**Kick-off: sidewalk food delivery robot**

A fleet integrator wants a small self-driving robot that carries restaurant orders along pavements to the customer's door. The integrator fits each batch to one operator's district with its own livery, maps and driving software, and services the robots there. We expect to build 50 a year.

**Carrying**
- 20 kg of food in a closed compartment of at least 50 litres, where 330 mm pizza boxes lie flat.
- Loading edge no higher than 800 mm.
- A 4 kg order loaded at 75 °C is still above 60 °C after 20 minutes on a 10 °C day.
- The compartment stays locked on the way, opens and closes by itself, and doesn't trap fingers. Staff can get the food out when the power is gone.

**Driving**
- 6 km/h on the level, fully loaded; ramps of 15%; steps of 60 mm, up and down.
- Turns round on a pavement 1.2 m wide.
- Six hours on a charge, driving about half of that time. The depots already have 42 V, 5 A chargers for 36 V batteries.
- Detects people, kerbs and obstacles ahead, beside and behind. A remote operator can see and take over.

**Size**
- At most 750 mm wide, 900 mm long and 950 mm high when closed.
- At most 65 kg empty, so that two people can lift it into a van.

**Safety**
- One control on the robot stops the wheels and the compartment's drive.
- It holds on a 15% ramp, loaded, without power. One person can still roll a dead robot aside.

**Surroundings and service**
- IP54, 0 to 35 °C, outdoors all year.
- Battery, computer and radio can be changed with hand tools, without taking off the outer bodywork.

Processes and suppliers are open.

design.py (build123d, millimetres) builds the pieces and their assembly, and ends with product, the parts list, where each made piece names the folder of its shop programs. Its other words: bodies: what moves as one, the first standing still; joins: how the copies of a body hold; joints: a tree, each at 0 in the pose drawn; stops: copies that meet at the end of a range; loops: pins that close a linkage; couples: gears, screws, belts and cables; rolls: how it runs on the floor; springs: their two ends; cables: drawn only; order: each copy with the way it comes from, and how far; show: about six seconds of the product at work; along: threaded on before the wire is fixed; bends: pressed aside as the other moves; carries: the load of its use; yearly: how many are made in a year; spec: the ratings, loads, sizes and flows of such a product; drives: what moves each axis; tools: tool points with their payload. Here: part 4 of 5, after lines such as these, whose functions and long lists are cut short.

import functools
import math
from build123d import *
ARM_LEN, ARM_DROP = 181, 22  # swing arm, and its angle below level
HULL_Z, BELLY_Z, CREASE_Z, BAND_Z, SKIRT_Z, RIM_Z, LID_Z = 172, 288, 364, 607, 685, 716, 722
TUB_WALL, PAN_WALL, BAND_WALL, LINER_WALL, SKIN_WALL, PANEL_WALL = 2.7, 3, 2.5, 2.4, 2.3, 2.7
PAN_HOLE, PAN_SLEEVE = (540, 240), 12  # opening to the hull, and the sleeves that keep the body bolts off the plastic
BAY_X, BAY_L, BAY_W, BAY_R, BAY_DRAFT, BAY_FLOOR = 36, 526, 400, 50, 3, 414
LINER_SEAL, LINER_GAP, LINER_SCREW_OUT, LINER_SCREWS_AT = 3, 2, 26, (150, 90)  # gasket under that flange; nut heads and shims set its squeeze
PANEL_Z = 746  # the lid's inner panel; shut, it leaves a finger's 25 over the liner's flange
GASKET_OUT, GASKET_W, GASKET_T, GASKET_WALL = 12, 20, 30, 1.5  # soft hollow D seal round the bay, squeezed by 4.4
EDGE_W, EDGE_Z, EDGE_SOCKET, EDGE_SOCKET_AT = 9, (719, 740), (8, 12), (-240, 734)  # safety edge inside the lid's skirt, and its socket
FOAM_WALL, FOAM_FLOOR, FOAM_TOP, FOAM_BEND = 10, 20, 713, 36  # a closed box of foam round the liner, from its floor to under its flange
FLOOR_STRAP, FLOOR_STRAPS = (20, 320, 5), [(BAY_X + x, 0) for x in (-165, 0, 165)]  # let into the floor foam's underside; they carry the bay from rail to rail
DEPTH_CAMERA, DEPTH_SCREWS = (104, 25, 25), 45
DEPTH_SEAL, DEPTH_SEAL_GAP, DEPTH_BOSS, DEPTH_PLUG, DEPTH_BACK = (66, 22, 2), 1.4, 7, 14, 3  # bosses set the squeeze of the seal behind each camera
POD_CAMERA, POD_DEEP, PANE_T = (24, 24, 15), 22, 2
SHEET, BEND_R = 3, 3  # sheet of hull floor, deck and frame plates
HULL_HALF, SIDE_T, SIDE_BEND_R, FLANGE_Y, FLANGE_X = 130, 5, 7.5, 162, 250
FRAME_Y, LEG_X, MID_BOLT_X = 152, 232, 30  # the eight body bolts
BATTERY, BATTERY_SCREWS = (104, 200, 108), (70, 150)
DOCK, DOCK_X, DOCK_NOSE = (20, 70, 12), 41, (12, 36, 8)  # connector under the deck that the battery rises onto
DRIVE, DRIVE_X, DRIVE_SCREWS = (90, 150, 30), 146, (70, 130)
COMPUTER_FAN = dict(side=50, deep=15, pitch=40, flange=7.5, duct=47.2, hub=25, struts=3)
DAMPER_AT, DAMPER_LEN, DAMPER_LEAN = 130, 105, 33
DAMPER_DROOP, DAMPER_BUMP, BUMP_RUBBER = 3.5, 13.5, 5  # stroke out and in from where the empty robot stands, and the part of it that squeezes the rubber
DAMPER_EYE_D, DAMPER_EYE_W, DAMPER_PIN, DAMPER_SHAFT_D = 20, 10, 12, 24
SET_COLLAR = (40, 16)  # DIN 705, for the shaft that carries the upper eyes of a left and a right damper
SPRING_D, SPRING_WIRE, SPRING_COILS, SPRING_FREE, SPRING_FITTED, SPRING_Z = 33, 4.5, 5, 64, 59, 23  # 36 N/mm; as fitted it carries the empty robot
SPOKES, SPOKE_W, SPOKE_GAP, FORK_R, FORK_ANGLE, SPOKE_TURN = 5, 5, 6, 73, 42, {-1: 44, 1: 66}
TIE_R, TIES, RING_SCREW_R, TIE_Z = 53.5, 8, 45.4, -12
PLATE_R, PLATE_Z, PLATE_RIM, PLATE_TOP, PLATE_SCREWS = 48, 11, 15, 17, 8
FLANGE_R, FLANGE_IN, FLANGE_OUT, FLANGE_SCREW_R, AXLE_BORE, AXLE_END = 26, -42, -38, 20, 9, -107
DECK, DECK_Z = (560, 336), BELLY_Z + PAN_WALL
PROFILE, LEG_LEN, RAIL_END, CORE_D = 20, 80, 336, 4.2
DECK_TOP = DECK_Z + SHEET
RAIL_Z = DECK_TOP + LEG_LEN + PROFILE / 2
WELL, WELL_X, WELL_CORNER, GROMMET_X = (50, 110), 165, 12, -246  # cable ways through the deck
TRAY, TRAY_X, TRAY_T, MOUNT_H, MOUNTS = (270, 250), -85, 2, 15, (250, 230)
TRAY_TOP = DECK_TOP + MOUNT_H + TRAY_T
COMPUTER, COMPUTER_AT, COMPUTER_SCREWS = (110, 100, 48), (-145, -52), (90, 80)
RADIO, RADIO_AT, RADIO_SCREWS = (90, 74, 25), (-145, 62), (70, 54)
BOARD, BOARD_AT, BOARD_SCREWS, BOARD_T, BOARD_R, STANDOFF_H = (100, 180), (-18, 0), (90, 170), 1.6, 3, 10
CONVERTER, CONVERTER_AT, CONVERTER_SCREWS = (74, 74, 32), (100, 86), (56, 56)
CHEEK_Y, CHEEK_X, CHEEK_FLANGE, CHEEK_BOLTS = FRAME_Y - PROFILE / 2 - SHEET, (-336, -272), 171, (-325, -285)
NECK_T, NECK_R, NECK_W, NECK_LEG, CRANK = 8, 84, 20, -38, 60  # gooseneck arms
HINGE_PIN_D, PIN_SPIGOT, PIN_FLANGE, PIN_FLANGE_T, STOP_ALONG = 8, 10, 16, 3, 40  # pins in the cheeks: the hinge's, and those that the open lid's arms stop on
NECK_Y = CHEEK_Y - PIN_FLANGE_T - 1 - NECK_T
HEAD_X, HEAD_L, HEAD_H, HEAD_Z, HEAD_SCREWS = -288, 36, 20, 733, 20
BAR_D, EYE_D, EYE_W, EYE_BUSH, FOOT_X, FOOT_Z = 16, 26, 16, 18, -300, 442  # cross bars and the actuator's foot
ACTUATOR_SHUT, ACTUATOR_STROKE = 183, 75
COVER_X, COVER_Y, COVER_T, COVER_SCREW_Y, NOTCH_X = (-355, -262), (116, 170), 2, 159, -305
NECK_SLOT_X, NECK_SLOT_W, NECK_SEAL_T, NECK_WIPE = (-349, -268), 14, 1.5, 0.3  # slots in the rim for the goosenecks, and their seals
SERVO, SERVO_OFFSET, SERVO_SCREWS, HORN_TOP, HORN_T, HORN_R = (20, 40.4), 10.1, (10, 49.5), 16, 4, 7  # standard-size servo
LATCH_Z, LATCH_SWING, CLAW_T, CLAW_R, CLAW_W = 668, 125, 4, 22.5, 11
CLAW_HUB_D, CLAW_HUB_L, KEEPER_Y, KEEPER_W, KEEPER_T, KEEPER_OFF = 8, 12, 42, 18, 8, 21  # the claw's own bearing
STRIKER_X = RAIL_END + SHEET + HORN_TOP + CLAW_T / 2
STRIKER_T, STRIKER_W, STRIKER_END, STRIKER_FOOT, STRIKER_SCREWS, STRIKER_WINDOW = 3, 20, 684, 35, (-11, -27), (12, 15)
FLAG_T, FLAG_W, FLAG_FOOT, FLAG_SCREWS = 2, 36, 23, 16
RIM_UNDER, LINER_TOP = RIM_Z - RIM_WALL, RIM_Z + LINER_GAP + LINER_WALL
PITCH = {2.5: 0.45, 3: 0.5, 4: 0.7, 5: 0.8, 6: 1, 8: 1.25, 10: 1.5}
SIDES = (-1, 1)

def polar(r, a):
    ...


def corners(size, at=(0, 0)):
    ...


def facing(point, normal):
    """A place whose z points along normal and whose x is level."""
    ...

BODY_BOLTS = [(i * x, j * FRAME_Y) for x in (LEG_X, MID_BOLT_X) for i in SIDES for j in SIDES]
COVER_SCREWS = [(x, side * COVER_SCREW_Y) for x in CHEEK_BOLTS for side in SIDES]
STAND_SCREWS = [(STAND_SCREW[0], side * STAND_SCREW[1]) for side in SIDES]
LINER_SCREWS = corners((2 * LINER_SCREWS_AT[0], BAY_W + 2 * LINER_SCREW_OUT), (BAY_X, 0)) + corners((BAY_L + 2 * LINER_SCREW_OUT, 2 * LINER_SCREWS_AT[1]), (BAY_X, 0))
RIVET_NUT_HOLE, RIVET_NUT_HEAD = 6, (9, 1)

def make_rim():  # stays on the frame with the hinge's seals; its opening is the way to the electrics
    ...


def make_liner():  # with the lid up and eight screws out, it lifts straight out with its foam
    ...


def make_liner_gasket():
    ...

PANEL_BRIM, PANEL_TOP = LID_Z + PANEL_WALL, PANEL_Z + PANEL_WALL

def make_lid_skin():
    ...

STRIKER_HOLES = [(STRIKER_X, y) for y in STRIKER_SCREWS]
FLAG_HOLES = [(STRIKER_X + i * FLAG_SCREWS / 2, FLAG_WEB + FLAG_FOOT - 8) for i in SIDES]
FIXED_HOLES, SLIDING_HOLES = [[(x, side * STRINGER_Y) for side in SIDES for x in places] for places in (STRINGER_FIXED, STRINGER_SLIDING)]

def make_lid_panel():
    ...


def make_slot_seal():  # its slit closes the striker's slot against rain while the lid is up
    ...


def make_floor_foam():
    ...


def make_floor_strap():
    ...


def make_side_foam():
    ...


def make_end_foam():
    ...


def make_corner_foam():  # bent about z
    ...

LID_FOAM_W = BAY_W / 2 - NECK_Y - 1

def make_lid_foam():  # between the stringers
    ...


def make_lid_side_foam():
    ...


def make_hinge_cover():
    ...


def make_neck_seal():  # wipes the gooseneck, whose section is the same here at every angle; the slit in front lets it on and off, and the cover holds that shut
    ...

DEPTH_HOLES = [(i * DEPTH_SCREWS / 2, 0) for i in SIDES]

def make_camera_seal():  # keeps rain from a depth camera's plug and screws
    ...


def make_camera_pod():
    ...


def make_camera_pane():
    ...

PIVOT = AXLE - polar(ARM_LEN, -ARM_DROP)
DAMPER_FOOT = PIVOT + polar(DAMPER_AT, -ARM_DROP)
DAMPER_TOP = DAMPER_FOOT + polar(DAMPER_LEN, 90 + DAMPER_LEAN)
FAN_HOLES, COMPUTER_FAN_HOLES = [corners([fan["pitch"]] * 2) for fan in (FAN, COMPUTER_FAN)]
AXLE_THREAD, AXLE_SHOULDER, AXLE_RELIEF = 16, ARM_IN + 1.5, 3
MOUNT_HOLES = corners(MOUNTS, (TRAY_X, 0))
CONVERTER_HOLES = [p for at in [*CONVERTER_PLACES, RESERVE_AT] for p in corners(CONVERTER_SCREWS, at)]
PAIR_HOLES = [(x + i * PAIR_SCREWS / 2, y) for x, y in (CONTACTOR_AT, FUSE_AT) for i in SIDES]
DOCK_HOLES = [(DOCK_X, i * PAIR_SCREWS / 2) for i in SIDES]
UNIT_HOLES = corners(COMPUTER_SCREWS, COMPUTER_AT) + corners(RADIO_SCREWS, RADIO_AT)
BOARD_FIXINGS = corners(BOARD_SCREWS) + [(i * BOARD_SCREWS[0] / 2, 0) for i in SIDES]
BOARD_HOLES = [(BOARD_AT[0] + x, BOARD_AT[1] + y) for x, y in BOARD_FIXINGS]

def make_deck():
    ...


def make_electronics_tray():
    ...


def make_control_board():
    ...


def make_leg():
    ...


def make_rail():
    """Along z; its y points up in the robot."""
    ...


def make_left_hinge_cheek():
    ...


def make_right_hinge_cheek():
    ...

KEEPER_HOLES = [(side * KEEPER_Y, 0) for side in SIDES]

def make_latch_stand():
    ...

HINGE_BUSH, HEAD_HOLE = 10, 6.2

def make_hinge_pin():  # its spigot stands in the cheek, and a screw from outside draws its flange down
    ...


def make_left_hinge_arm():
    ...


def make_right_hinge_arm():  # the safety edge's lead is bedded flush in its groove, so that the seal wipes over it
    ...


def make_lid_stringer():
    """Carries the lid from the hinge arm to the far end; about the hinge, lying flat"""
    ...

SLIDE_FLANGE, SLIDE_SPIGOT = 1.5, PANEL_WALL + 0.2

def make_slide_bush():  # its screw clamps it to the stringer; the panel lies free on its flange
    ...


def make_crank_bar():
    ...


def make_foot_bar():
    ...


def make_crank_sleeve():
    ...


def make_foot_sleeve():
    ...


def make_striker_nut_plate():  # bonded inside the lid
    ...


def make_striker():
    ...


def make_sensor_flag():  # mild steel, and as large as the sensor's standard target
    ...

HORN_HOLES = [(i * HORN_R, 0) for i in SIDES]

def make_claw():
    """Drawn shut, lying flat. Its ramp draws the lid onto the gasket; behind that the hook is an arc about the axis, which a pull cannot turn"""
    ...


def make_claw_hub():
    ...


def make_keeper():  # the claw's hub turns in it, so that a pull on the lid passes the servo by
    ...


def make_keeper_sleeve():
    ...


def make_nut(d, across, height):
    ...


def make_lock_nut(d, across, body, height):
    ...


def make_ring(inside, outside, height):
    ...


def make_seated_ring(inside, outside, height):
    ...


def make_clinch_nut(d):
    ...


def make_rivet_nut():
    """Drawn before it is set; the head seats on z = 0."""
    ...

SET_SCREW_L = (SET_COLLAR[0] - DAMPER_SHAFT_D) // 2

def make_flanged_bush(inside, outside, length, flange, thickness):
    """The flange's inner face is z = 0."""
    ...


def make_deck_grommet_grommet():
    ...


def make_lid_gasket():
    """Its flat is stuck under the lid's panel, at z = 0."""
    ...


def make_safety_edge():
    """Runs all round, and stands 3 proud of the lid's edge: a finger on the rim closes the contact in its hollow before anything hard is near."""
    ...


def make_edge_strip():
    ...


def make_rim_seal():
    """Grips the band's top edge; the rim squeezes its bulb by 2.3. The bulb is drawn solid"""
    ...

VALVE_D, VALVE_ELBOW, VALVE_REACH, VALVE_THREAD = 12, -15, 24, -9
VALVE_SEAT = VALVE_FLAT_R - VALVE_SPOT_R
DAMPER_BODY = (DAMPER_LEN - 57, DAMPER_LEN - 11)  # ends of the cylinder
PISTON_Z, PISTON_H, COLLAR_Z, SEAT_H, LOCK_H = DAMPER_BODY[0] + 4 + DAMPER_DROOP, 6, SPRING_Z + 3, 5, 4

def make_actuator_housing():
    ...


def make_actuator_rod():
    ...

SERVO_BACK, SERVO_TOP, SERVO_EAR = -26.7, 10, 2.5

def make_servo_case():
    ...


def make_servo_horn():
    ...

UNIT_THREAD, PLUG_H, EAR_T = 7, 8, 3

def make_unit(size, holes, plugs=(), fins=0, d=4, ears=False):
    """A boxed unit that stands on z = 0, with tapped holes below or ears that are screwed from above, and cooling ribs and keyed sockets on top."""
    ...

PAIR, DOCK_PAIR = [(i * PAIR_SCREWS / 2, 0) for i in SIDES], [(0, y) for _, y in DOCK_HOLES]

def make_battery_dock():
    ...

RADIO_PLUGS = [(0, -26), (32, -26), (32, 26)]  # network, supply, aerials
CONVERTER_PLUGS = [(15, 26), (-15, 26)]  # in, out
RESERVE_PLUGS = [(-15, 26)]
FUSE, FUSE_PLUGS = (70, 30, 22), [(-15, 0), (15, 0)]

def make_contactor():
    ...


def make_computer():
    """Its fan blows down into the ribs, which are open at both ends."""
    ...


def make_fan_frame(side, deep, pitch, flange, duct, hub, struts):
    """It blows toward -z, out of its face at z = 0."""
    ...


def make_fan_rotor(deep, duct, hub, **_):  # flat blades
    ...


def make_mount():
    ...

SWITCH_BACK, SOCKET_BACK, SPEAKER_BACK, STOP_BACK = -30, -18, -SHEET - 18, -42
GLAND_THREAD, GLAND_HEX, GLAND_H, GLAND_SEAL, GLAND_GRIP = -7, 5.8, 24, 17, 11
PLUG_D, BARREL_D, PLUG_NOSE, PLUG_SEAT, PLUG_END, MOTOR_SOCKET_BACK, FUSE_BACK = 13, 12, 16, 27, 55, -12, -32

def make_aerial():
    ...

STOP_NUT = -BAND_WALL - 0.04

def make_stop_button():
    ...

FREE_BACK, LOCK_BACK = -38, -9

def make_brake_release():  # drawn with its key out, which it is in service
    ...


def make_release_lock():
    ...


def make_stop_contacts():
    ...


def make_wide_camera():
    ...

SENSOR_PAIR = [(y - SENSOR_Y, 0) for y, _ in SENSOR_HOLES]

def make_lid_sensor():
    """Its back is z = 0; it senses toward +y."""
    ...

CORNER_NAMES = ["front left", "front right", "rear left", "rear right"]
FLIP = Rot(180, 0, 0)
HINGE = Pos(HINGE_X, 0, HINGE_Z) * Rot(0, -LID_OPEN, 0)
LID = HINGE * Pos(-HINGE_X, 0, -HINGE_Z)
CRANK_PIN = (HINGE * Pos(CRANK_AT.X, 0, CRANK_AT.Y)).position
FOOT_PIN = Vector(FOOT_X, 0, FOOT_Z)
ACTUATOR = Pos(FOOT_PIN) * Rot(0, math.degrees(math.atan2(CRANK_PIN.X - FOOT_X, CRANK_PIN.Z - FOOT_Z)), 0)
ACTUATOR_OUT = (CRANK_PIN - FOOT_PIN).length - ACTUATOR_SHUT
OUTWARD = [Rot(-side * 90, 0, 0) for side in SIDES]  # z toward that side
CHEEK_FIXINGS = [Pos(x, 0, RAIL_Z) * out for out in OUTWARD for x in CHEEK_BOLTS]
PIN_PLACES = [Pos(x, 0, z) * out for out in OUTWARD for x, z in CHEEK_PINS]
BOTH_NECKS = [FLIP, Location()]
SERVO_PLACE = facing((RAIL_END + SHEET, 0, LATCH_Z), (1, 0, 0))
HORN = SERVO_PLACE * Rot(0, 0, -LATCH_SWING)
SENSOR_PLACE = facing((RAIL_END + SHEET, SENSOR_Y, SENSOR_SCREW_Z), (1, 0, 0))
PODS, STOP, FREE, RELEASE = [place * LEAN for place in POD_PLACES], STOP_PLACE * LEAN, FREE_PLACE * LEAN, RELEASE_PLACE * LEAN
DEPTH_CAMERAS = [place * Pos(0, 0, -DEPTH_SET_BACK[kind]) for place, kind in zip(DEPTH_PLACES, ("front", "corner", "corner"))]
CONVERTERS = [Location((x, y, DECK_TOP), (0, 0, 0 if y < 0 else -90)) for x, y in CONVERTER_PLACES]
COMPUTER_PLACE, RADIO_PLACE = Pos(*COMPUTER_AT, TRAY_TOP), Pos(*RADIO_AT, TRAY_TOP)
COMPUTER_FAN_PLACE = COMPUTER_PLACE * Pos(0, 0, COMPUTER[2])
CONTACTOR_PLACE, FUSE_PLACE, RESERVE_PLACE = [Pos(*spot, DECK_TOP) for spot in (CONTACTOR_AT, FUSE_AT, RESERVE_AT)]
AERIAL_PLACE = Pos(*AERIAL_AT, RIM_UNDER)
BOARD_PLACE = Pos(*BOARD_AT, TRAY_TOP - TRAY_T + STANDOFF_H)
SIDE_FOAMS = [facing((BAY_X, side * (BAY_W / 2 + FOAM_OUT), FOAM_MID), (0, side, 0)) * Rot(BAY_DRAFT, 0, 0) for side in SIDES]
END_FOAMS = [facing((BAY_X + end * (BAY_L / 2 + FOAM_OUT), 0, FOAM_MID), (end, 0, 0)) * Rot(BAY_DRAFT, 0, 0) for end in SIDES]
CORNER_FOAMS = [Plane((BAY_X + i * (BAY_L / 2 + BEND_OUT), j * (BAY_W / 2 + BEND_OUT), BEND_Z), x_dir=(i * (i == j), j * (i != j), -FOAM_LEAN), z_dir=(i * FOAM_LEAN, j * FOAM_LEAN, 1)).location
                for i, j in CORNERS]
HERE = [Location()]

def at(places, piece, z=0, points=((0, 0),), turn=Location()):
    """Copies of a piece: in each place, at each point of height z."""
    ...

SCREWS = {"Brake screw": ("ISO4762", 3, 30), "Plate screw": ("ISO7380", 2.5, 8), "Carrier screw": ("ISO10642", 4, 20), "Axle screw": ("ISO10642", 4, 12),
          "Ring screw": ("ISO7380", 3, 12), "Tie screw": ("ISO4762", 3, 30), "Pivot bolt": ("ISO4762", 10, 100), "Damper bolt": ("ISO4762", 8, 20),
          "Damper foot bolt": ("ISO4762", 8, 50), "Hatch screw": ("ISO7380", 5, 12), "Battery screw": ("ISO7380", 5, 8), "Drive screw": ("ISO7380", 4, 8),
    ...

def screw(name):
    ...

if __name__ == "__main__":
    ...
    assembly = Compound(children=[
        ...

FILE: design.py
        *at(DEPTH_CAMERAS, make_camera_seal(), -DEPTH_CAMERA[2] - DEPTH_SEAL_GAP),  # Camera seal
        *at(DEPTH_CAMERAS, screw("Camera screw"), -DEPTH_CAMERA[2] - DEPTH_SEAL_GAP - DEPTH_BACK, DEPTH_HOLES, FLIP),  # Camera screw
        *at(PODS, make_camera_pod()),  # Camera pod
        *at(PODS, make_camera_pane(), -PANE_T),  # Camera pane
        *at(PODS, make_wide_camera(), -POD_DEEP),  # Wide camera
        STOP * make_stop_button(),  # Stop button-1
        STOP * make_stop_contacts(),  # Stop contacts-1
        FREE * make_brake_release(),  # Brake release-1
        *at([FREE], make_nut(22, 27, 4), STOP_NUT - 4),  # Button nut
        RELEASE * make_release_lock(),  # Release lock-1
        *at([RELEASE], make_nut(16, 19, 4), STOP_NUT - 4),  # Lock nut

        Pos(0, 0, DECK_Z) * make_deck(),  # Deck-1
        *at(HERE, make_clinch_nut(6), DECK_TOP, BODY_BOLTS[4:]),  # Deck nut
        *at(HERE, make_clinch_nut(4), DECK_Z, CONVERTER_HOLES + PAIR_HOLES, FLIP),  # Unit nut
        *at(HERE, make_ring(6.4, PAN_SLEEVE, PAN_WALL), BELLY_Z, BODY_BOLTS),  # Pan sleeve
        *at(HERE, screw("Body bolt"), BELLY_Z - SIDE_T, BODY_BOLTS[:4], FLIP),  # Body bolt
        *at(HERE, screw("Deck bolt"), BELLY_Z - SIDE_T, BODY_BOLTS[4:], FLIP),  # Deck bolt
        Pos(WELL_X, 0, DECK_Z) * make_edge_strip(),  # Edge strip-1
        Pos(GROMMET_X, 0, DECK_TOP) * make_deck_grommet_grommet(),  # Grommet-1
        Pos(DOCK_X, 0, DECK_Z) * FLIP * make_battery_dock(),  # Battery dock-1
        *at(HERE, screw("Dock screw"), DECK_TOP, DOCK_HOLES),  # Dock screw
        *at(HERE, make_mount(), DECK_TOP, MOUNT_HOLES),  # Rubber mount
        *at(HERE, make_ring(4.3, 9, 0.8), DECK_Z, MOUNT_HOLES, FLIP),  # Mount washer
        *at(HERE, screw("Mount screw"), TRAY_TOP, MOUNT_HOLES),  # Mount screw
        Pos(0, 0, TRAY_TOP - TRAY_T) * make_electronics_tray(),  # Electronics tray-1
        COMPUTER_PLACE * make_computer(),  # Computer-1
        COMPUTER_FAN_PLACE * make_fan_frame(**COMPUTER_FAN),  # Computer fan frame-1
        COMPUTER_FAN_PLACE * make_fan_rotor(**COMPUTER_FAN),  # Computer fan rotor-1
        *at([COMPUTER_FAN_PLACE], screw("Fan screw"), COMPUTER_FAN["deep"], COMPUTER_FAN_HOLES),  # Fan screw
        RADIO_PLACE * make_unit(RADIO, corners(RADIO_SCREWS), RADIO_PLUGS),  # Radio-1
        *at(HERE, screw("Unit screw"), TRAY_TOP - TRAY_T, UNIT_HOLES, FLIP),  # Unit screw
        *at(HERE, make_ring(3, 4.2, STANDOFF_H), TRAY_TOP - TRAY_T, BOARD_HOLES),  # Standoff
        BOARD_PLACE * make_control_board(),  # Control board-1
        *at([BOARD_PLACE], screw("Board screw"), BOARD_T, BOARD_FIXINGS),  # Board screw
        CONVERTERS[0] * make_unit(CONVERTER, corners(CONVERTER_SCREWS), CONVERTER_PLUGS, fins=7, ears=True),  # Computer converter-1
        CONVERTERS[1] * make_unit(CONVERTER, corners(CONVERTER_SCREWS), CONVERTER_PLUGS, fins=7, ears=True),  # Service converter-1
        CONTACTOR_PLACE * make_contactor(),  # Contactor-1
        FUSE_PLACE * make_unit(FUSE, PAIR, FUSE_PLUGS, ears=True),  # Fuse-1
        RESERVE_PLACE * make_unit(CONVERTER, corners(CONVERTER_SCREWS), RESERVE_PLUGS, ears=True),  # Reserve battery-1
        *at(HERE, screw("Deck screw"), DECK_TOP + EAR_T, CONVERTER_HOLES + PAIR_HOLES),  # Deck screw
        *at(HERE, screw("Mount bolt"), DECK_Z - 0.8, MOUNT_HOLES, FLIP),  # Mount bolt

        *at(HERE, make_leg(), DECK_TOP, BODY_BOLTS[:4]),  # Leg
        *at([facing((0, side * FRAME_Y, RAIL_Z), (1, 0, 0)) for side in SIDES], make_rail()),  # Rail
        *at(HERE, make_ring(6.4, 18, 1.6), RAIL_Z + PROFILE / 2, BODY_BOLTS[:4]),  # Rail washer
        *at(HERE, screw("Rail screw"), RAIL_Z + PROFILE / 2 + 1.6, BODY_BOLTS[:4]),  # Rail screw
        make_latch_stand(),  # Latch stand-1
        *at([SERVO_PLACE], screw("Stand screw"), 0, [(side * FRAME_Y, RAIL_Z - LATCH_Z) for side in SIDES]),  # Stand screw
        SERVO_PLACE * make_servo_case(),  # Servo case-1
        *at([SERVO_PLACE], screw("Servo screw"), SERVO_EAR, corners(SERVO_SCREWS, (0, -SERVO_OFFSET))),  # Servo screw
        HORN * make_servo_horn(),  # Servo horn-1
        *at([HORN], make_claw(), HORN_TOP),  # Claw
        *at([HORN], screw("Claw screw"), HORN_TOP + CLAW_T, HORN_HOLES),  # Claw screw
        *at([HORN], make_claw_hub(), HORN_TOP + CLAW_T),  # Claw hub
        *at([HORN], screw("Release screw"), HORN_TOP + CLAW_T + CLAW_HUB_L),  # Release screw
        *at([SERVO_PLACE], make_keeper_sleeve(), 0, KEEPER_HOLES),  # Keeper sleeve
        *at([SERVO_PLACE], make_keeper(), KEEPER_OFF),  # Keeper
        *at([SERVO_PLACE], screw("Keeper screw"), -SHEET, KEEPER_HOLES, FLIP),  # Keeper screw
        SENSOR_PLACE * make_lid_sensor(),  # Lid sensor-1
        *at([SENSOR_PLACE], make_ring(4.3, 9, 0.8), -SHEET, SENSOR_PAIR, FLIP),  # Sensor washer
        *at([SENSOR_PLACE], screw("Sensor screw"), -SHEET - 0.8, SENSOR_PAIR, FLIP),  # Sensor screw
        make_left_hinge_cheek(),  # Left hinge cheek-1
        make_right_hinge_cheek(),  # Right hinge cheek-1
        *at(CHEEK_FIXINGS, screw("Cheek bolt"), CHEEK_Y, turn=FLIP),  # Cheek bolt
        *at(CHEEK_FIXINGS, make_ring(5.3, 15, 1), FRAME_Y + PROFILE / 2),  # Cheek washer
        *at(CHEEK_FIXINGS, make_lock_nut(5, 8, 4.7, 6.2), FRAME_Y + PROFILE / 2 + 1),  # Cheek nut
        *at(HERE, make_clinch_nut(4), RIM_UNDER - SHEET, COVER_SCREWS + STAND_SCREWS, FLIP),  # Rim nut
        *at(PIN_PLACES, make_hinge_pin(), CHEEK_Y, turn=FLIP),  # Hinge pin
        *at(PIN_PLACES, make_ring(5.3, 15, 1), CHEEK_Y + SHEET),  # Pin washer
        *at(PIN_PLACES, screw("Pin screw"), CHEEK_Y + SHEET + 1),  # Pin screw
        *at([Pos(FOOT_PIN) * OUTWARD[0]], make_foot_bar()),  # Foot bar
        *at([Pos(FOOT_PIN) * out for out in OUTWARD], make_foot_sleeve()),  # Foot sleeve
        *at([Pos(FOOT_PIN) * out for out in OUTWARD], screw("Foot screw"), CHEEK_Y + SHEET),  # Foot screw
        ACTUATOR * make_actuator_housing(),  # Actuator housing-1
        *at([ACTUATOR], make_actuator_rod(), ACTUATOR_OUT),  # Actuator rod
        *at([Pos(pin) * OUTWARD[0] for pin in (FOOT_PIN, CRANK_PIN)], make_seated_ring(BAR_D + 0.1, EYE_BUSH, EYE_W), -EYE_W / 2),  # Eye bush

        make_rim_seal(),  # Rim seal-1
        make_rim(),  # Rim-1
        *at(HERE, make_rivet_nut(), RIM_Z, LINER_SCREWS),  # Liner nut
        *at(HERE, make_ring(4.1, 8, LINER_GAP - RIVET_NUT_HEAD[1]), RIM_Z + RIVET_NUT_HEAD[1], LINER_SCREWS),  # Liner shim
        Pos(0, 0, RIM_Z) * make_liner_gasket(),  # Liner gasket-1
        make_liner(),  # Liner-1
        *at(HERE, screw("Liner screw"), LINER_TOP, LINER_SCREWS),  # Liner screw
        Pos(0, 0, BAY_FLOOR - FOAM_FLOOR) * make_floor_foam(),  # Floor foam-1
        *at(HERE, make_floor_strap(), BAY_FLOOR - FOAM_FLOOR, FLOOR_STRAPS),  # Floor strap
        *at(SIDE_FOAMS, make_side_foam()),  # Side foam
        *at(END_FOAMS, make_end_foam()),  # End foam
        *at(CORNER_FOAMS, make_corner_foam()),  # Corner foam
        AERIAL_PLACE * make_aerial(),  # Aerial-1
        *at([Pos(0, 0, RIM_Z + NECK_SEAL_T / 2) * turn for turn in BOTH_NECKS], make_neck_seal()),  # Neck seal
        *at([Pos(0, 0, RIM_Z + NECK_SEAL_T + COVER_T / 2) * turn for turn in BOTH_NECKS], make_hinge_cover()),  # Hinge cover
        Pos(STRIKER_X, 0, RIM_Z) * make_slot_seal(),  # Slot seal-1
        *at(HERE, screw("Cover screw"), RIM_Z + NECK_SEAL_T + COVER_T, COVER_SCREWS),  # Cover screw
        *at(HERE, screw("Rim screw"), RIM_Z, STAND_SCREWS),  # Rim screw

        HINGE * Pos(0, -NECK_Y, 0) * OUTWARD[0] * make_left_hinge_arm(),  # Left hinge arm-1
        HINGE * Pos(0, NECK_Y + NECK_T, 0) * OUTWARD[0] * make_right_hinge_arm(),  # Right hinge arm-1
        *at([HINGE * out * Pos(0, 0, z) * turn for out in OUTWARD for z, turn in ((NECK_Y, Location()), (NECK_Y + NECK_T, FLIP))], make_flanged_bush(HINGE_PIN_D, HINGE_BUSH, 4, 15, 0.9)),  # Hinge bush
        *at([Pos(CRANK_PIN) * OUTWARD[0]], make_crank_bar()),  # Crank bar
        *at([Pos(CRANK_PIN) * out for out in OUTWARD], make_crank_sleeve()),  # Crank sleeve
        *at([Pos(CRANK_PIN) * out for out in OUTWARD], screw("Crank screw"), NECK_Y + NECK_T),  # Crank screw
        LID * make_lid_skin(),  # Lid skin-1
        LID * make_lid_panel(),  # Lid panel-1
        *at([LID], make_lid_foam(), PANEL_TOP, [(BAY_X, 0)]),  # Lid foam
        *at([LID], make_lid_side_foam(), PANEL_TOP, [(BAY_X, side * (BAY_W - LID_FOAM_W) / 2) for side in SIDES]),  # Lid side foam
        *at([LID], make_lid_gasket(), PANEL_Z),  # Lid gasket
        LID * make_safety_edge(),  # Safety edge-1
        *at([HINGE * Pos(0, y, 0) * OUTWARD[0] for y in (NECK_T - NECK_Y, NECK_Y)], make_lid_stringer()),  # Lid stringer
        *at([LID], make_ring(4.3, 12, 1), PANEL_Z, FIXED_HOLES, FLIP),  # Stringer washer
        *at([LID], make_slide_bush(), PANEL_TOP - SLIDE_SPIGOT, SLIDING_HOLES),  # Slide bush
        *at([LID], screw("Stringer screw"), PANEL_Z - 1, FIXED_HOLES, FLIP),  # Stringer screw
        *at([LID], screw("Slide screw"), PANEL_TOP - SLIDE_SPIGOT - SLIDE_FLANGE, SLIDING_HOLES, FLIP),  # Slide screw
        *at([LID], make_striker_nut_plate(), PANEL_TOP),  # Striker nut plate
        LID * make_striker(),  # Striker-1
        *at([LID], screw("Lid screw"), PANEL_Z - STRIKER_T, STRIKER_HOLES, FLIP),  # Lid screw
        LID * make_sensor_flag(),  # Sensor flag-1
        *at([LID], screw("Flag screw"), PANEL_Z - FLAG_T, FLAG_HOLES, FLIP),  # Flag screw
        *at([LID * Pos(HEAD_X + i * HEAD_SCREWS / 2, 0, HEAD_Z) * out for out in OUTWARD for i in SIDES], screw("Head screw"), NECK_Y - NECK_T, turn=FLIP),  # Head screw
    ])


# ==== The product

def made(name, material, finish, **more):
    return {name: {"folder": name.lower().replace(" ", "_"), "material": material, "finish": finish, **more}}


def bought(name, sold_as, material=None, finish=None, grams=None, threads=None, **more):
    facts = {"bought": sold_as, "material": material, "finish": finish, "grams": grams, "threads": threads, **more}
    return {name: {key: value for key, value in facts.items() if value}}


def thread(d, z0, z1, points=((0, 0),), pitch=None, male=False):
    return [{"male": male, "d": d, "pitch": pitch or PITCH[d], "from": [x, y, z0], "to": [x, y, z1]} for x, y in points]


def unit_threads(holes, d=4):
    return thread(d, 0, UNIT_THREAD, holes)


RED, BLACK, WHITE, GREY = "#f01c44 paint", "#17161c plastic", "#eeeef4 plastic", "#b4b2ba plastic"
SHEET_AL, BAR_AL, HARD_AL, INOX, TOUGH = "aluminium 5052-H32", "aluminium 6061-T6", "aluminium 7075-T6", "stainless steel 304", "alloy steel 42CrMo4"  # the last is bought quenched and tempered
MOTOR = "frameless torque motor 85 x 23, bore 51, 2.4 N m, 6.7 N m peak, 36 V 950 rpm winding, Hall sensors"
BRAKE = "permanent-magnet power-off brake 2.5 N m, 24 V 9 W, bore 8, 45 x 30, with flange"
ENCODER = "magnetic encoder ring and reader 59, bore 51, 4096 steps, 5 V, with Hall inputs and RS-485 output"
DAMPER = f"coil-over damper {DAMPER_LEN + DAMPER_DROOP:g} eye to eye, stroke {DAMPER_DROOP + DAMPER_BUMP:g}, eyes {DAMPER_PIN}, with bump rubber and cushioned rebound"
LINEAR = f"electric linear actuator 24 V 1.5 A, 500 N push and pull, 16 mm/s, stroke {ACTUATOR_STROKE}, self-locking, with a 700 N slip clutch, end switches, 10 k position potentiometer and bushed eyes {BAR_D}"
SERVO_NAME = "hobby servo standard 60 g, digital, 180 deg, 2 N m at 6.8 V, with feedback wire and aluminium disc horn"
DEPTH_NAME = "stereo depth camera 5 V 3 W, USB 3, IP65"
BUTTON_NAME = "swivel turn button 22 long with friction washer, on an M5 stud"
GLAND_NAME = "IP68 brass gland M20 x 1.5 that clamps 7 to 13, tightened on 12"
CONNECTOR = "keyed 9-pole hub-motor connector of e-bikes, 13 mm, IP66, 3 x 25 A and 6 signal poles, moulded onto its lead"
FAN_NAME, COMPUTER_FAN_NAME = "axial fan 80 x 80 x 25, 24 V 2.4 W, 64 m3/h", "axial fan 50 x 50 x 15, 12 V 1.4 W, 21 m3/h"

PIECES = {
    **made("Hull floor", SHEET_AL, "aluminium"), **made("Hull side", SHEET_AL, "aluminium"), **made("Hull corner", SHEET_AL, "aluminium"),
    **made("Cross member", BAR_AL, "aluminium"), **made("Damper shaft", HARD_AL, "aluminium"), **made("Bulkhead", "foam", "black foam"),
    **made("Battery hatch", SHEET_AL, "aluminium"), **made("Hatch gasket", "foam", "black foam"), **made("Camera seal", "foam", "black foam"),  # both are closed-cell EPDM sponge
    **made("Pivot post", HARD_AL, "aluminium"), **made("Damper post", HARD_AL, "aluminium"), **made("Swing arm", BAR_AL, "aluminium"),
    **made("Spring", "spring steel", "black paint"),
    **made("Axle", TOUGH, "zinc steel", threads=thread(AXLE_THREAD, AXLE_END, AXLE_SHOULDER - AXLE_RELIEF, pitch=1.5, male=True)),
    **made("Motor can", BAR_AL, "aluminium"), **made("Gear plate", HARD_AL, "aluminium"), **made("Carrier", HARD_AL, "aluminium"),
    **made("Sun shaft", TOUGH, "steel"), **made("Rotor cup", TOUGH, "blackened steel"), **made("Planet", "case-hardening steel 16MnCr5", "steel"),
    **made("Ring gear", TOUGH, "steel"), **made("Inner cover", BAR_AL, "black paint"), **made("Outer cover", BAR_AL, "black paint"),
    **made("Hub cap", BAR_AL, "aluminium"), **made("Wheel", BAR_AL, "aluminium", inside="black paint"),
    **made("Belly pan", "ASA", GREY), **made("Tub", "ABS", RED), **made("Band", "ASA", BLACK), **made("Rim", "ASA", WHITE), **made("Liner", "ASA", WHITE), **made("Hinge cover", SHEET_AL, "aluminium"),
    **made("Lid skin", "ABS", RED), **made("Lid panel", "ASA", "#f01c44 plastic"), **made("Liner gasket", "foam", "#d8d8de foam"), **made("Floor strap", SHEET_AL, "aluminium"),
    **made("Slide bush", "stainless steel 303", "stainless steel"), **made("Sensor flag", "steel DC01", "zinc steel"),
    **{key: value for name in ("Floor foam", "Side foam", "End foam", "Corner foam", "Lid foam", "Lid side foam") for key, value in made(name, "foam", "grey foam").items()},
    **{key: value for corner in CORNER_NAMES for key, value in made(corner.capitalize() + " light bar", "PA12", BLACK).items()},
    **{key: value for where in ("Front", "Left", "Right") for key, value in made(where + " camera housing", "PA12", BLACK).items()}, **made("Camera pod", "PA12", "#8c8590 plastic"),
    **made("Camera pane", "acrylic", "clear"), **made("Slot seal", "rubber EPDM", "#d8d8de rubber"), **made("Neck seal", "rubber EPDM", "#d8d8de rubber"),
    **made("Deck", SHEET_AL, "aluminium"), **made("Electronics tray", SHEET_AL, "aluminium"), **made("Control board", "FR4", "green"),
    **made("Leg", "aluminium 6063-T6", "aluminium"), **made("Rail", "aluminium 6063-T6", "aluminium"), **made("Latch stand", SHEET_AL, "aluminium"),
    **made("Left hinge cheek", "structural steel S355", "zinc steel"), **made("Right hinge cheek", "structural steel S355", "zinc steel"),
    **made("Left hinge arm", BAR_AL, "aluminium"), **made("Right hinge arm", BAR_AL, "aluminium"), **made("Lid stringer", BAR_AL, "aluminium"),
    **made("Foot bar", TOUGH, "zinc steel"), **made("Crank bar", TOUGH, "zinc steel"),
    **made("Foot sleeve", "aluminium 6063-T6", "aluminium"), **made("Crank sleeve", "aluminium 6063-T6", "aluminium"), **made("Keeper sleeve", "aluminium 6063-T6", "aluminium"),
    **made("Striker", INOX, "stainless steel"), **made("Claw", INOX, "stainless steel"), **made("Claw hub", "stainless steel 303", "stainless steel"),
    **made("Hinge pin", "stainless steel 303", "stainless steel"), **made("Keeper", BAR_AL, "aluminium"), **made("Striker nut plate", SHEET_AL, "aluminium"),

    **{name: {"bought": f"{kind} M{d}x{length}", "finish": "stainless steel"} for name, (kind, d, length) in SCREWS.items()},
    **bought("Hatch nut", "CLINCH M5"), **bought("Deck nut", "CLINCH M6"), **bought("Rim nut", "CLINCH M4"), **bought("Unit nut", "CLINCH M4"), **bought("Standoff", f"STANDOFF M3x{STANDOFF_H}"),
    **bought("Vent nut", "ISO10511 M4"), **bought("Sensor washer", "ISO7089 M4"), **bought("Set screw", f"ISO4026 M8x{SET_SCREW_L}"), **bought("Damper washer", "ISO7089 M8"), **bought("Cheek nut", "ISO7040 M5"),
    **bought("Axle nut", "ISO10511 M16x1.5"), **bought("Axle washer", "ISO7089 M16"), **bought("Planet pin", "hardened and ground dowel pin 6 h6 x 20", "bearing steel", "steel", 4.4),
    **bought("Thrust washer", "hardened washer 300 HV, 21 x 37 x 3", "steel C45, zinc flake coated", "zinc steel", 17),
    **bought("Wave washer", "wave spring washer for a 13 mm bearing, 12.8 x 10.4 x 0.15, free 1.6, 15 N at 1", "spring steel", "blackened steel", 0.1),
    **bought("Lock nut", "panel nut M16 x 1", "brass", "nickel", 4, thread(16, 0, 4, pitch=1)),
    **bought("Gland nut", "lock nut M16 x 1.5 for glands", "brass", "nickel", 6, thread(16, 0, 4, pitch=1.5)),
    **{key: value for name in ("Switch nut", "Button nut") for key, value in bought(name, "panel nut M22 x 1.5", "brass", "nickel", 8, thread(22, 0, 4, pitch=1.5)).items()},
    **bought("Pivot washer", "extra large washer ISO 7094 M10, 34 x 3", "stainless steel", "stainless steel", 19),
    **bought("Set collar", "set collar DIN 705 A 24, 40 x 16, aluminium", "aluminium", "aluminium", 34,
             [{"male": False, "d": 8, "pitch": PITCH[8], "from": [0, SET_COLLAR[0] / 2, SET_COLLAR[1] / 2], "to": [0, DAMPER_SHAFT_D / 2, SET_COLLAR[1] / 2]}]),
    **bought("Stringer washer", "large washer ISO 7093 M4, 12 x 1", "stainless steel", "stainless steel", 0.8), **bought("Liner shim", "shim ring 4 x 8 x 1, DIN 988", "stainless steel", "stainless steel", 0.3),
    **bought("Liner nut", "blind rivet nut M4, flat head, sheet 0.5-3", "stainless steel", "stainless steel", 1.4, thread(4, -5.5, -10)),
    **bought("Motor gland", GLAND_NAME, "brass", "nickel", 45.6, thread(20, 0, GLAND_THREAD, pitch=1.5, male=True)), **bought("Gland seal", GLAND_NAME, "rubber NBR", "black rubber", 1.5),
    **bought("Motor gland nut", "lock nut M20 x 1.5 for glands", "brass", "nickel", 3.6, thread(20, 0, 3, pitch=1.5)),
    **bought("Vent filter", "louvred air filter for an 80 mm fan, IP54, with a mat that is changed from outside", "ABS", GREY, 25),
    **bought("Inlet fan frame", FAN_NAME, "PBT, glass-filled", "black plastic", 43.5), **bought("Inlet fan rotor", FAN_NAME, "PBT, glass-filled", "dark grey plastic", 30),
    **bought("Computer fan frame", COMPUTER_FAN_NAME, "PBT, glass-filled", "black plastic", 18.6), **bought("Computer fan rotor", COMPUTER_FAN_NAME, "PBT, glass-filled", "dark grey plastic", 12.8),
    **bought("Safety edge", f"self-adhesive safety edge switch {EDGE_W} x {EDGE_Z[1] - EDGE_Z[0]}, closes at 20 N, with 8k2 end resistor and socket, IP67, 2310 long", "rubber EPDM", "black rubber", 200),
    **bought("Rail washer", "large washer ISO 7093 M6, 18 x 1.6", "stainless steel", "stainless steel", 3), **bought("Mount washer", "ISO7089 M4"),
    **{key: value for name in ("Cheek washer", "Pin washer") for key, value in bought(name, "large washer ISO 7093 M5, 15 x 1", "stainless steel", "stainless steel", 1).items()},
    **bought("Shim", "shim ring 15 x 21 x 0.5, steel, DIN 988", "steel", "steel", 0.7),
    **bought("Pan sleeve", "aluminium round spacer M6 x 3, plain, outside 12", "aluminium", "aluminium", 0.7),
    **bought("Hatch spacer", "aluminium round spacer M5 x 2, plain, outside 10", "aluminium", "aluminium", 0.3),
    **bought("Grommet", "rubber grommet for a 12 mm hole, 12 x 8, 3 mm panel", "rubber", "black rubber", 1.03, flexible=True),
    **bought("Drain", "rubber duckbill drain for a 12 mm hole, 3 mm panel", "rubber EPDM", "black rubber", 1, flexible=True),
    **bought("Lid gasket", f"self-adhesive hollow D seal {GASKET_W} x {GASKET_T}, EPDM sponge, wall {GASKET_WALL}, 40 N/m when squeezed by 4.4, 1840 long", "rubber EPDM sponge", "grey rubber", 90),
    **bought("Release lock", "plug lock M16 x 1, whose core comes out with its key", "brass", "chrome", 18, thread(16, 0, LOCK_BACK, pitch=1, male=True)),
    **bought("Button post", BUTTON_NAME, "stainless steel", "stainless steel", 6, thread(5, HULL_Z, HULL_Z + 7, male=True)), **bought("Turn button", BUTTON_NAME, "stainless steel", "stainless steel", 6),
    **bought("Edge strip", "rubber edge strip for 3 mm sheet, 300 long", "rubber EPDM", "black rubber", 6),
    **bought("Rim seal", "push-on edge seal with a 12 mm hollow bulb, for 2.5 mm sheet, 2315 long", "rubber EPDM", "black rubber", 190),
    **bought("Cable bush", "flanged rubber cable bush, 7 mm cable in a 9 mm bore", "rubber EPDM", "black rubber", 1),
    **bought("Pivot bush", "flanged composite bush 25 x 28 x 11.5, flange 35", "mild steel strip with sintered bronze and PTFE lining", "tin-plated steel", 14.7),
    **bought("Hinge bush", "flanged polymer bush 8 x 10 x 4", "acetal (POM)", "dark grey plastic", 0.3),
    **bought("Eye bush", LINEAR, "sintered bronze", "bronze", 6),
    **bought("Axle key", "parallel key DIN 6885 A 5 x 5 x 16", "steel C45", "steel", 3), **bought("Shaft key", "parallel key DIN 6885 A 2 x 2 x 25", "steel C45", "steel", 0.8),
    **{f"{name} bearing {ring}": {"bought": f"BEARING {number}"} for name, number in (("Tail", 686), ("Sun", 6900), ("Inboard", 6805), ("Outboard", 6002)) for ring in ("inner", "outer")},
    **bought("Planet bearing", "needle bearing HK0608", "bearing steel", "steel", 2), **bought("Hub seal", "shaft seal 25 x 33 x 4", "rubber NBR", "black rubber", 3),
    **bought("Tyre", "tubeless pneumatic tyre 12 1/2 x 2 1/4 (62-203), 90 kg", "rubber", "#2a2830 rubber", 650),
    **bought("Valve", "90 degree bolt-in Schrader tyre valve for an 8.5 hole", "aluminium", "black paint", 7, thread(8, VALVE_SEAT, VALVE_THREAD - 1, pitch=0.75)),
    **bought("Valve screw", "hollow screw M8 x 0.75, head 14, for a bolt-in tyre valve", "aluminium", "aluminium", 2, thread(8, 0, VALVE_THREAD, pitch=0.75, male=True)),
    **bought("Valve seal", "bonded seal M8, 8.7 x 14 x 1, nitrile, 400 bar", "steel with a nitrile lip", "zinc steel", 0.7),
    **bought("Stator stack", MOTOR, "laminated silicon steel", "steel", 390), **bought("Stator windings", MOTOR, "copper, potted", "copper", 130),
    **bought("Hall board", MOTOR, "glass-epoxy board", "green", 3), **bought("Rotor", MOTOR, "steel ring with neodymium magnets", "nickel", 200),
    **bought("Brake body", BRAKE, "steel, magnet and coil", "zinc steel", 230), **bought("Brake disc", BRAKE, "steel hub and armature", "dark grey paint", 25),
    **bought("Encoder reader", ENCODER, "potted board", "black plastic", 3), **bought("Encoder ring", ENCODER, "magnetic rubber on steel", "dark grey paint", 10),
    **bought("Damper body", DAMPER, "aluminium", "aluminium", 45, thread(22, SPRING_Z + SPRING_FITTED - 10, DAMPER_BODY[1], pitch=1, male=True)),
    **bought("Damper rod", DAMPER, "steel", "chrome", 45), **bought("Bump rubber", DAMPER, "rubber", "yellow rubber", 4),
    **bought("Spring seat", "spring seat ring M22 x 1", "aluminium", "black paint", 7, thread(22, 0, SEAT_H, pitch=1)),
    **bought("Seat lock ring", "lock nut M22 x 1 for a spring seat", "aluminium", "black paint", 6, thread(22, 0, LOCK_H, pitch=1)),
    **bought("Actuator housing", LINEAR, "aluminium and zinc", "aluminium", 620), **bought("Actuator rod", LINEAR, "stainless steel", "chrome", 160),
    **bought("Servo case", SERVO_NAME, "PA6, glass-filled", "black plastic", 60), **bought("Servo horn", SERVO_NAME, "aluminium", "aluminium", 4, thread(3, HORN_TOP, HORN_TOP - HORN_T, HORN_HOLES)),
    **bought("Lid sensor", "inductive proximity sensor 24 V, block 30 x 30 x 52, range 10 mm on mild steel 30 x 30", "PBT", "blue plastic", 70, unit_threads(SENSOR_PAIR)),
    **bought("Battery", "lithium-ion battery 36 V 20 Ah, 60 A, with protection board and thermistor", "cells in an ABS case", "#2458b0 plastic", 4600, unit_threads(corners(BATTERY_SCREWS), 5)),
    **bought("Battery dock", "floating blind-mate battery connector 60 A, with charging contacts", "PA6, silver-plated contacts", "yellow plastic", 35, unit_threads(DOCK_PAIR)),
    **bought("Motor drive", "dual-channel brushless servo drive 36 V, 2 x 20 A peak, CAN, with inrush limiter and safe torque off", "aluminium", "black paint", 420, unit_threads(corners(DRIVE_SCREWS))),

    **bought("Computer", "vision computer 12 V 25 W with inertial unit, ribbed for a 50 mm fan", "aluminium", "dark grey paint", 650,
             unit_threads(corners(COMPUTER_SCREWS)) + thread(4, COMPUTER[2], COMPUTER[2] - UNIT_THREAD, COMPUTER_FAN_HOLES)),
    **bought("Radio", "4G, Wi-Fi and satellite positioning router 12 V 5 W", "ABS", "blue plastic", 160, unit_threads(corners(RADIO_SCREWS))),
    **bought("Aerial", "self-adhesive puck aerial for satellite positioning, 4G and Wi-Fi, 50 x 14, with coaxial leads", "ABS", "black plastic", 60),
    **bought("Reserve battery", "LiFePO4 reserve battery 24 V 1.2 Ah, with charger, protection board and thermistor", "cells in an ABS case", "#2458b0 plastic", 300),
    **bought("Computer converter", "DC converter 36 V to 12 V 10 A", "aluminium, potted", "aluminium", 280),
    **bought("Service converter", "DC converter 36 V to 24 V 5 A", "aluminium, potted", "aluminium", 280),
    **bought("Contactor", "DC contactor 100 A, 24 V coil", "epoxy case", "black plastic", 190),
    **bought("Fuse", "fuse holder with 50 A 58 V bolt-down fuse", "PA6", "red plastic", 60),
    **bought("Branch fuse", "panel fuse holder M16, IP67, with 10 A 58 V fuse", "PA6", "black plastic", 20, thread(16, 0, FUSE_BACK, pitch=1.5, male=True)),
    **bought("Motor socket", "socket of a " + CONNECTOR, "PVC, gold-plated contacts", "black plastic", 12), **bought("Motor plug", "plug of a " + CONNECTOR, "PVC, gold-plated contacts", "black plastic", 12),
    **bought("Brake release", "key switch 22 mm, spring return, key out at rest only, two changeover contacts 24 V 5 A, IP65", "stainless steel", "stainless steel", 55, thread(22, 0, FREE_BACK, pitch=1.5, male=True)),
    **bought("Main switch", "rotary battery switch 48 V 60 A, IP65, with removable key", "PA6", "red plastic", 55, thread(22, 0, SWITCH_BACK, pitch=1.5, male=True)),
    **bought("Charging socket", "charging socket 42 V 5 A, M16, with cap", "brass", "nickel", 20, thread(16, 0, SOCKET_BACK, pitch=1.5, male=True)),
    **bought("Speaker", "waterproof speaker 50 mm, 8 ohm 3 W", "steel and plastic", "black plastic", 45),
    **bought("Stop button", "emergency stop head 22 mm, 40 mm mushroom, twist release", "PA6", "red plastic", 25, thread(22, 0, -14, pitch=1.5, male=True)),
    **bought("Stop contacts", "contact block 2 NC 24 V 6 A with fixing collar", "PA6", "yellow plastic", 30, thread(22, STOP_NUT, -16, pitch=1.5)),
    **bought("Rubber mount", "rubber mount 15 x 15, M4 tapped at both ends", "rubber", "black rubber", 7, thread(4, 0, 5) + thread(4, MOUNT_H, MOUNT_H - 5)),
    **bought("Depth camera", DEPTH_NAME, "aluminium", "aluminium", 80, thread(3, -DEPTH_CAMERA[2], 5 - DEPTH_CAMERA[2], DEPTH_HOLES)),
    **bought("Depth camera glass", DEPTH_NAME, "glass", "#101018 plastic", 8), **bought("Wide camera", "wide-angle camera module 5 V 1 W", "ABS", "black plastic", 14),
    **bought("Front lamp", "LED marker lamp green 24 V 1 W", "PC", "#20e090 plastic", 6), **bought("Rear lamp", "LED marker lamp red 24 V 1 W", "PC", "#a01018 plastic", 6),
    **bought("Sonar", "sealed ultrasonic sensor 5 V, 16 mm", "aluminium", "black paint", 4),
}


def some(name, first, last=None):
    """The copies first to last of a piece."""
    return [f"{name}-{n}" for n in range(first, (last or first) + 1)]


PER_CORNER = {"Axle screw": 6, "Brake screw": 3, "Plate screw": PLATE_SCREWS, "Planet pin": 3, "Carrier screw": 3, "Ring screw": SPOKES, "Tie screw": TIES,
              "Pivot bush": 2, "Planet": 3, "Planet bearing": 3, "Sonar": 2}


def of(k, *names):
    """The copies of these pieces at corner k."""
    return [copy for name in names for each in [PER_CORNER.get(name, 1)] for copy in some(name, k * each + 1, (k + 1) * each)]


def xyz(place, *point):
    return list((place * Pos(*point)).position) if point else list(place.position)


def way(place, *direction):
    return list(Vector(xyz(place, *(direction or (0, 0, 1)))) - place.position)


def put(copies, direction=None, travel=40, **more):
    step = {"put": [copies] if isinstance(copies, str) else copies, **more}
    return {**step, "from": list(direction), "travel": travel} if direction else step


def group(name, *steps):
    return {"group": name, "steps": list(steps)}


TOP, BOTTOM, FORE, AFT = (0, 0, 1), (0, 0, -1), (-1, 0, 0), (1, 0, 0)
Y = [0, 1, 0]
REACH_TOP, REACH_FOOT = (DAMPER_TOP - PIVOT).length, DAMPER_AT


def arm_angle(length):
    """Between arm and damper top, seen from the pivot, for that length of the damper."""
    return math.degrees(math.acos((REACH_TOP ** 2 + REACH_FOOT ** 2 - length ** 2) / (2 * REACH_TOP * REACH_FOOT)))


STROKE = [-DAMPER_DROOP, DAMPER_BUMP]
SWING = [round(arm_angle(DAMPER_LEN) - arm_angle(DAMPER_LEN - stroke), 2) for stroke in STROKE]
DAMPER_SWAY = [round(math.copysign((DAMPER_FOOT - DAMPER_TOP).get_angle(PIVOT + polar(DAMPER_AT, angle - ARM_DROP) - DAMPER_TOP), angle), 2) for angle in SWING]
WHEEL_RATED, WHEEL_PEAK, WHEEL_SPEED = 13.5, 37.7, 750  # 2.4 and 6.7 N m x 6.06 x 0.93; 125 rpm is 7.4 km/h
BODIES, JOINS, JOINTS, STOPS, LOOPS, COUPLES, SPRINGS, DRIVEN, ARM_STEPS, HUB_STEPS = {"chassis": ["Hull floor-1"]}, [], [], [], [], [], [], [], [], []
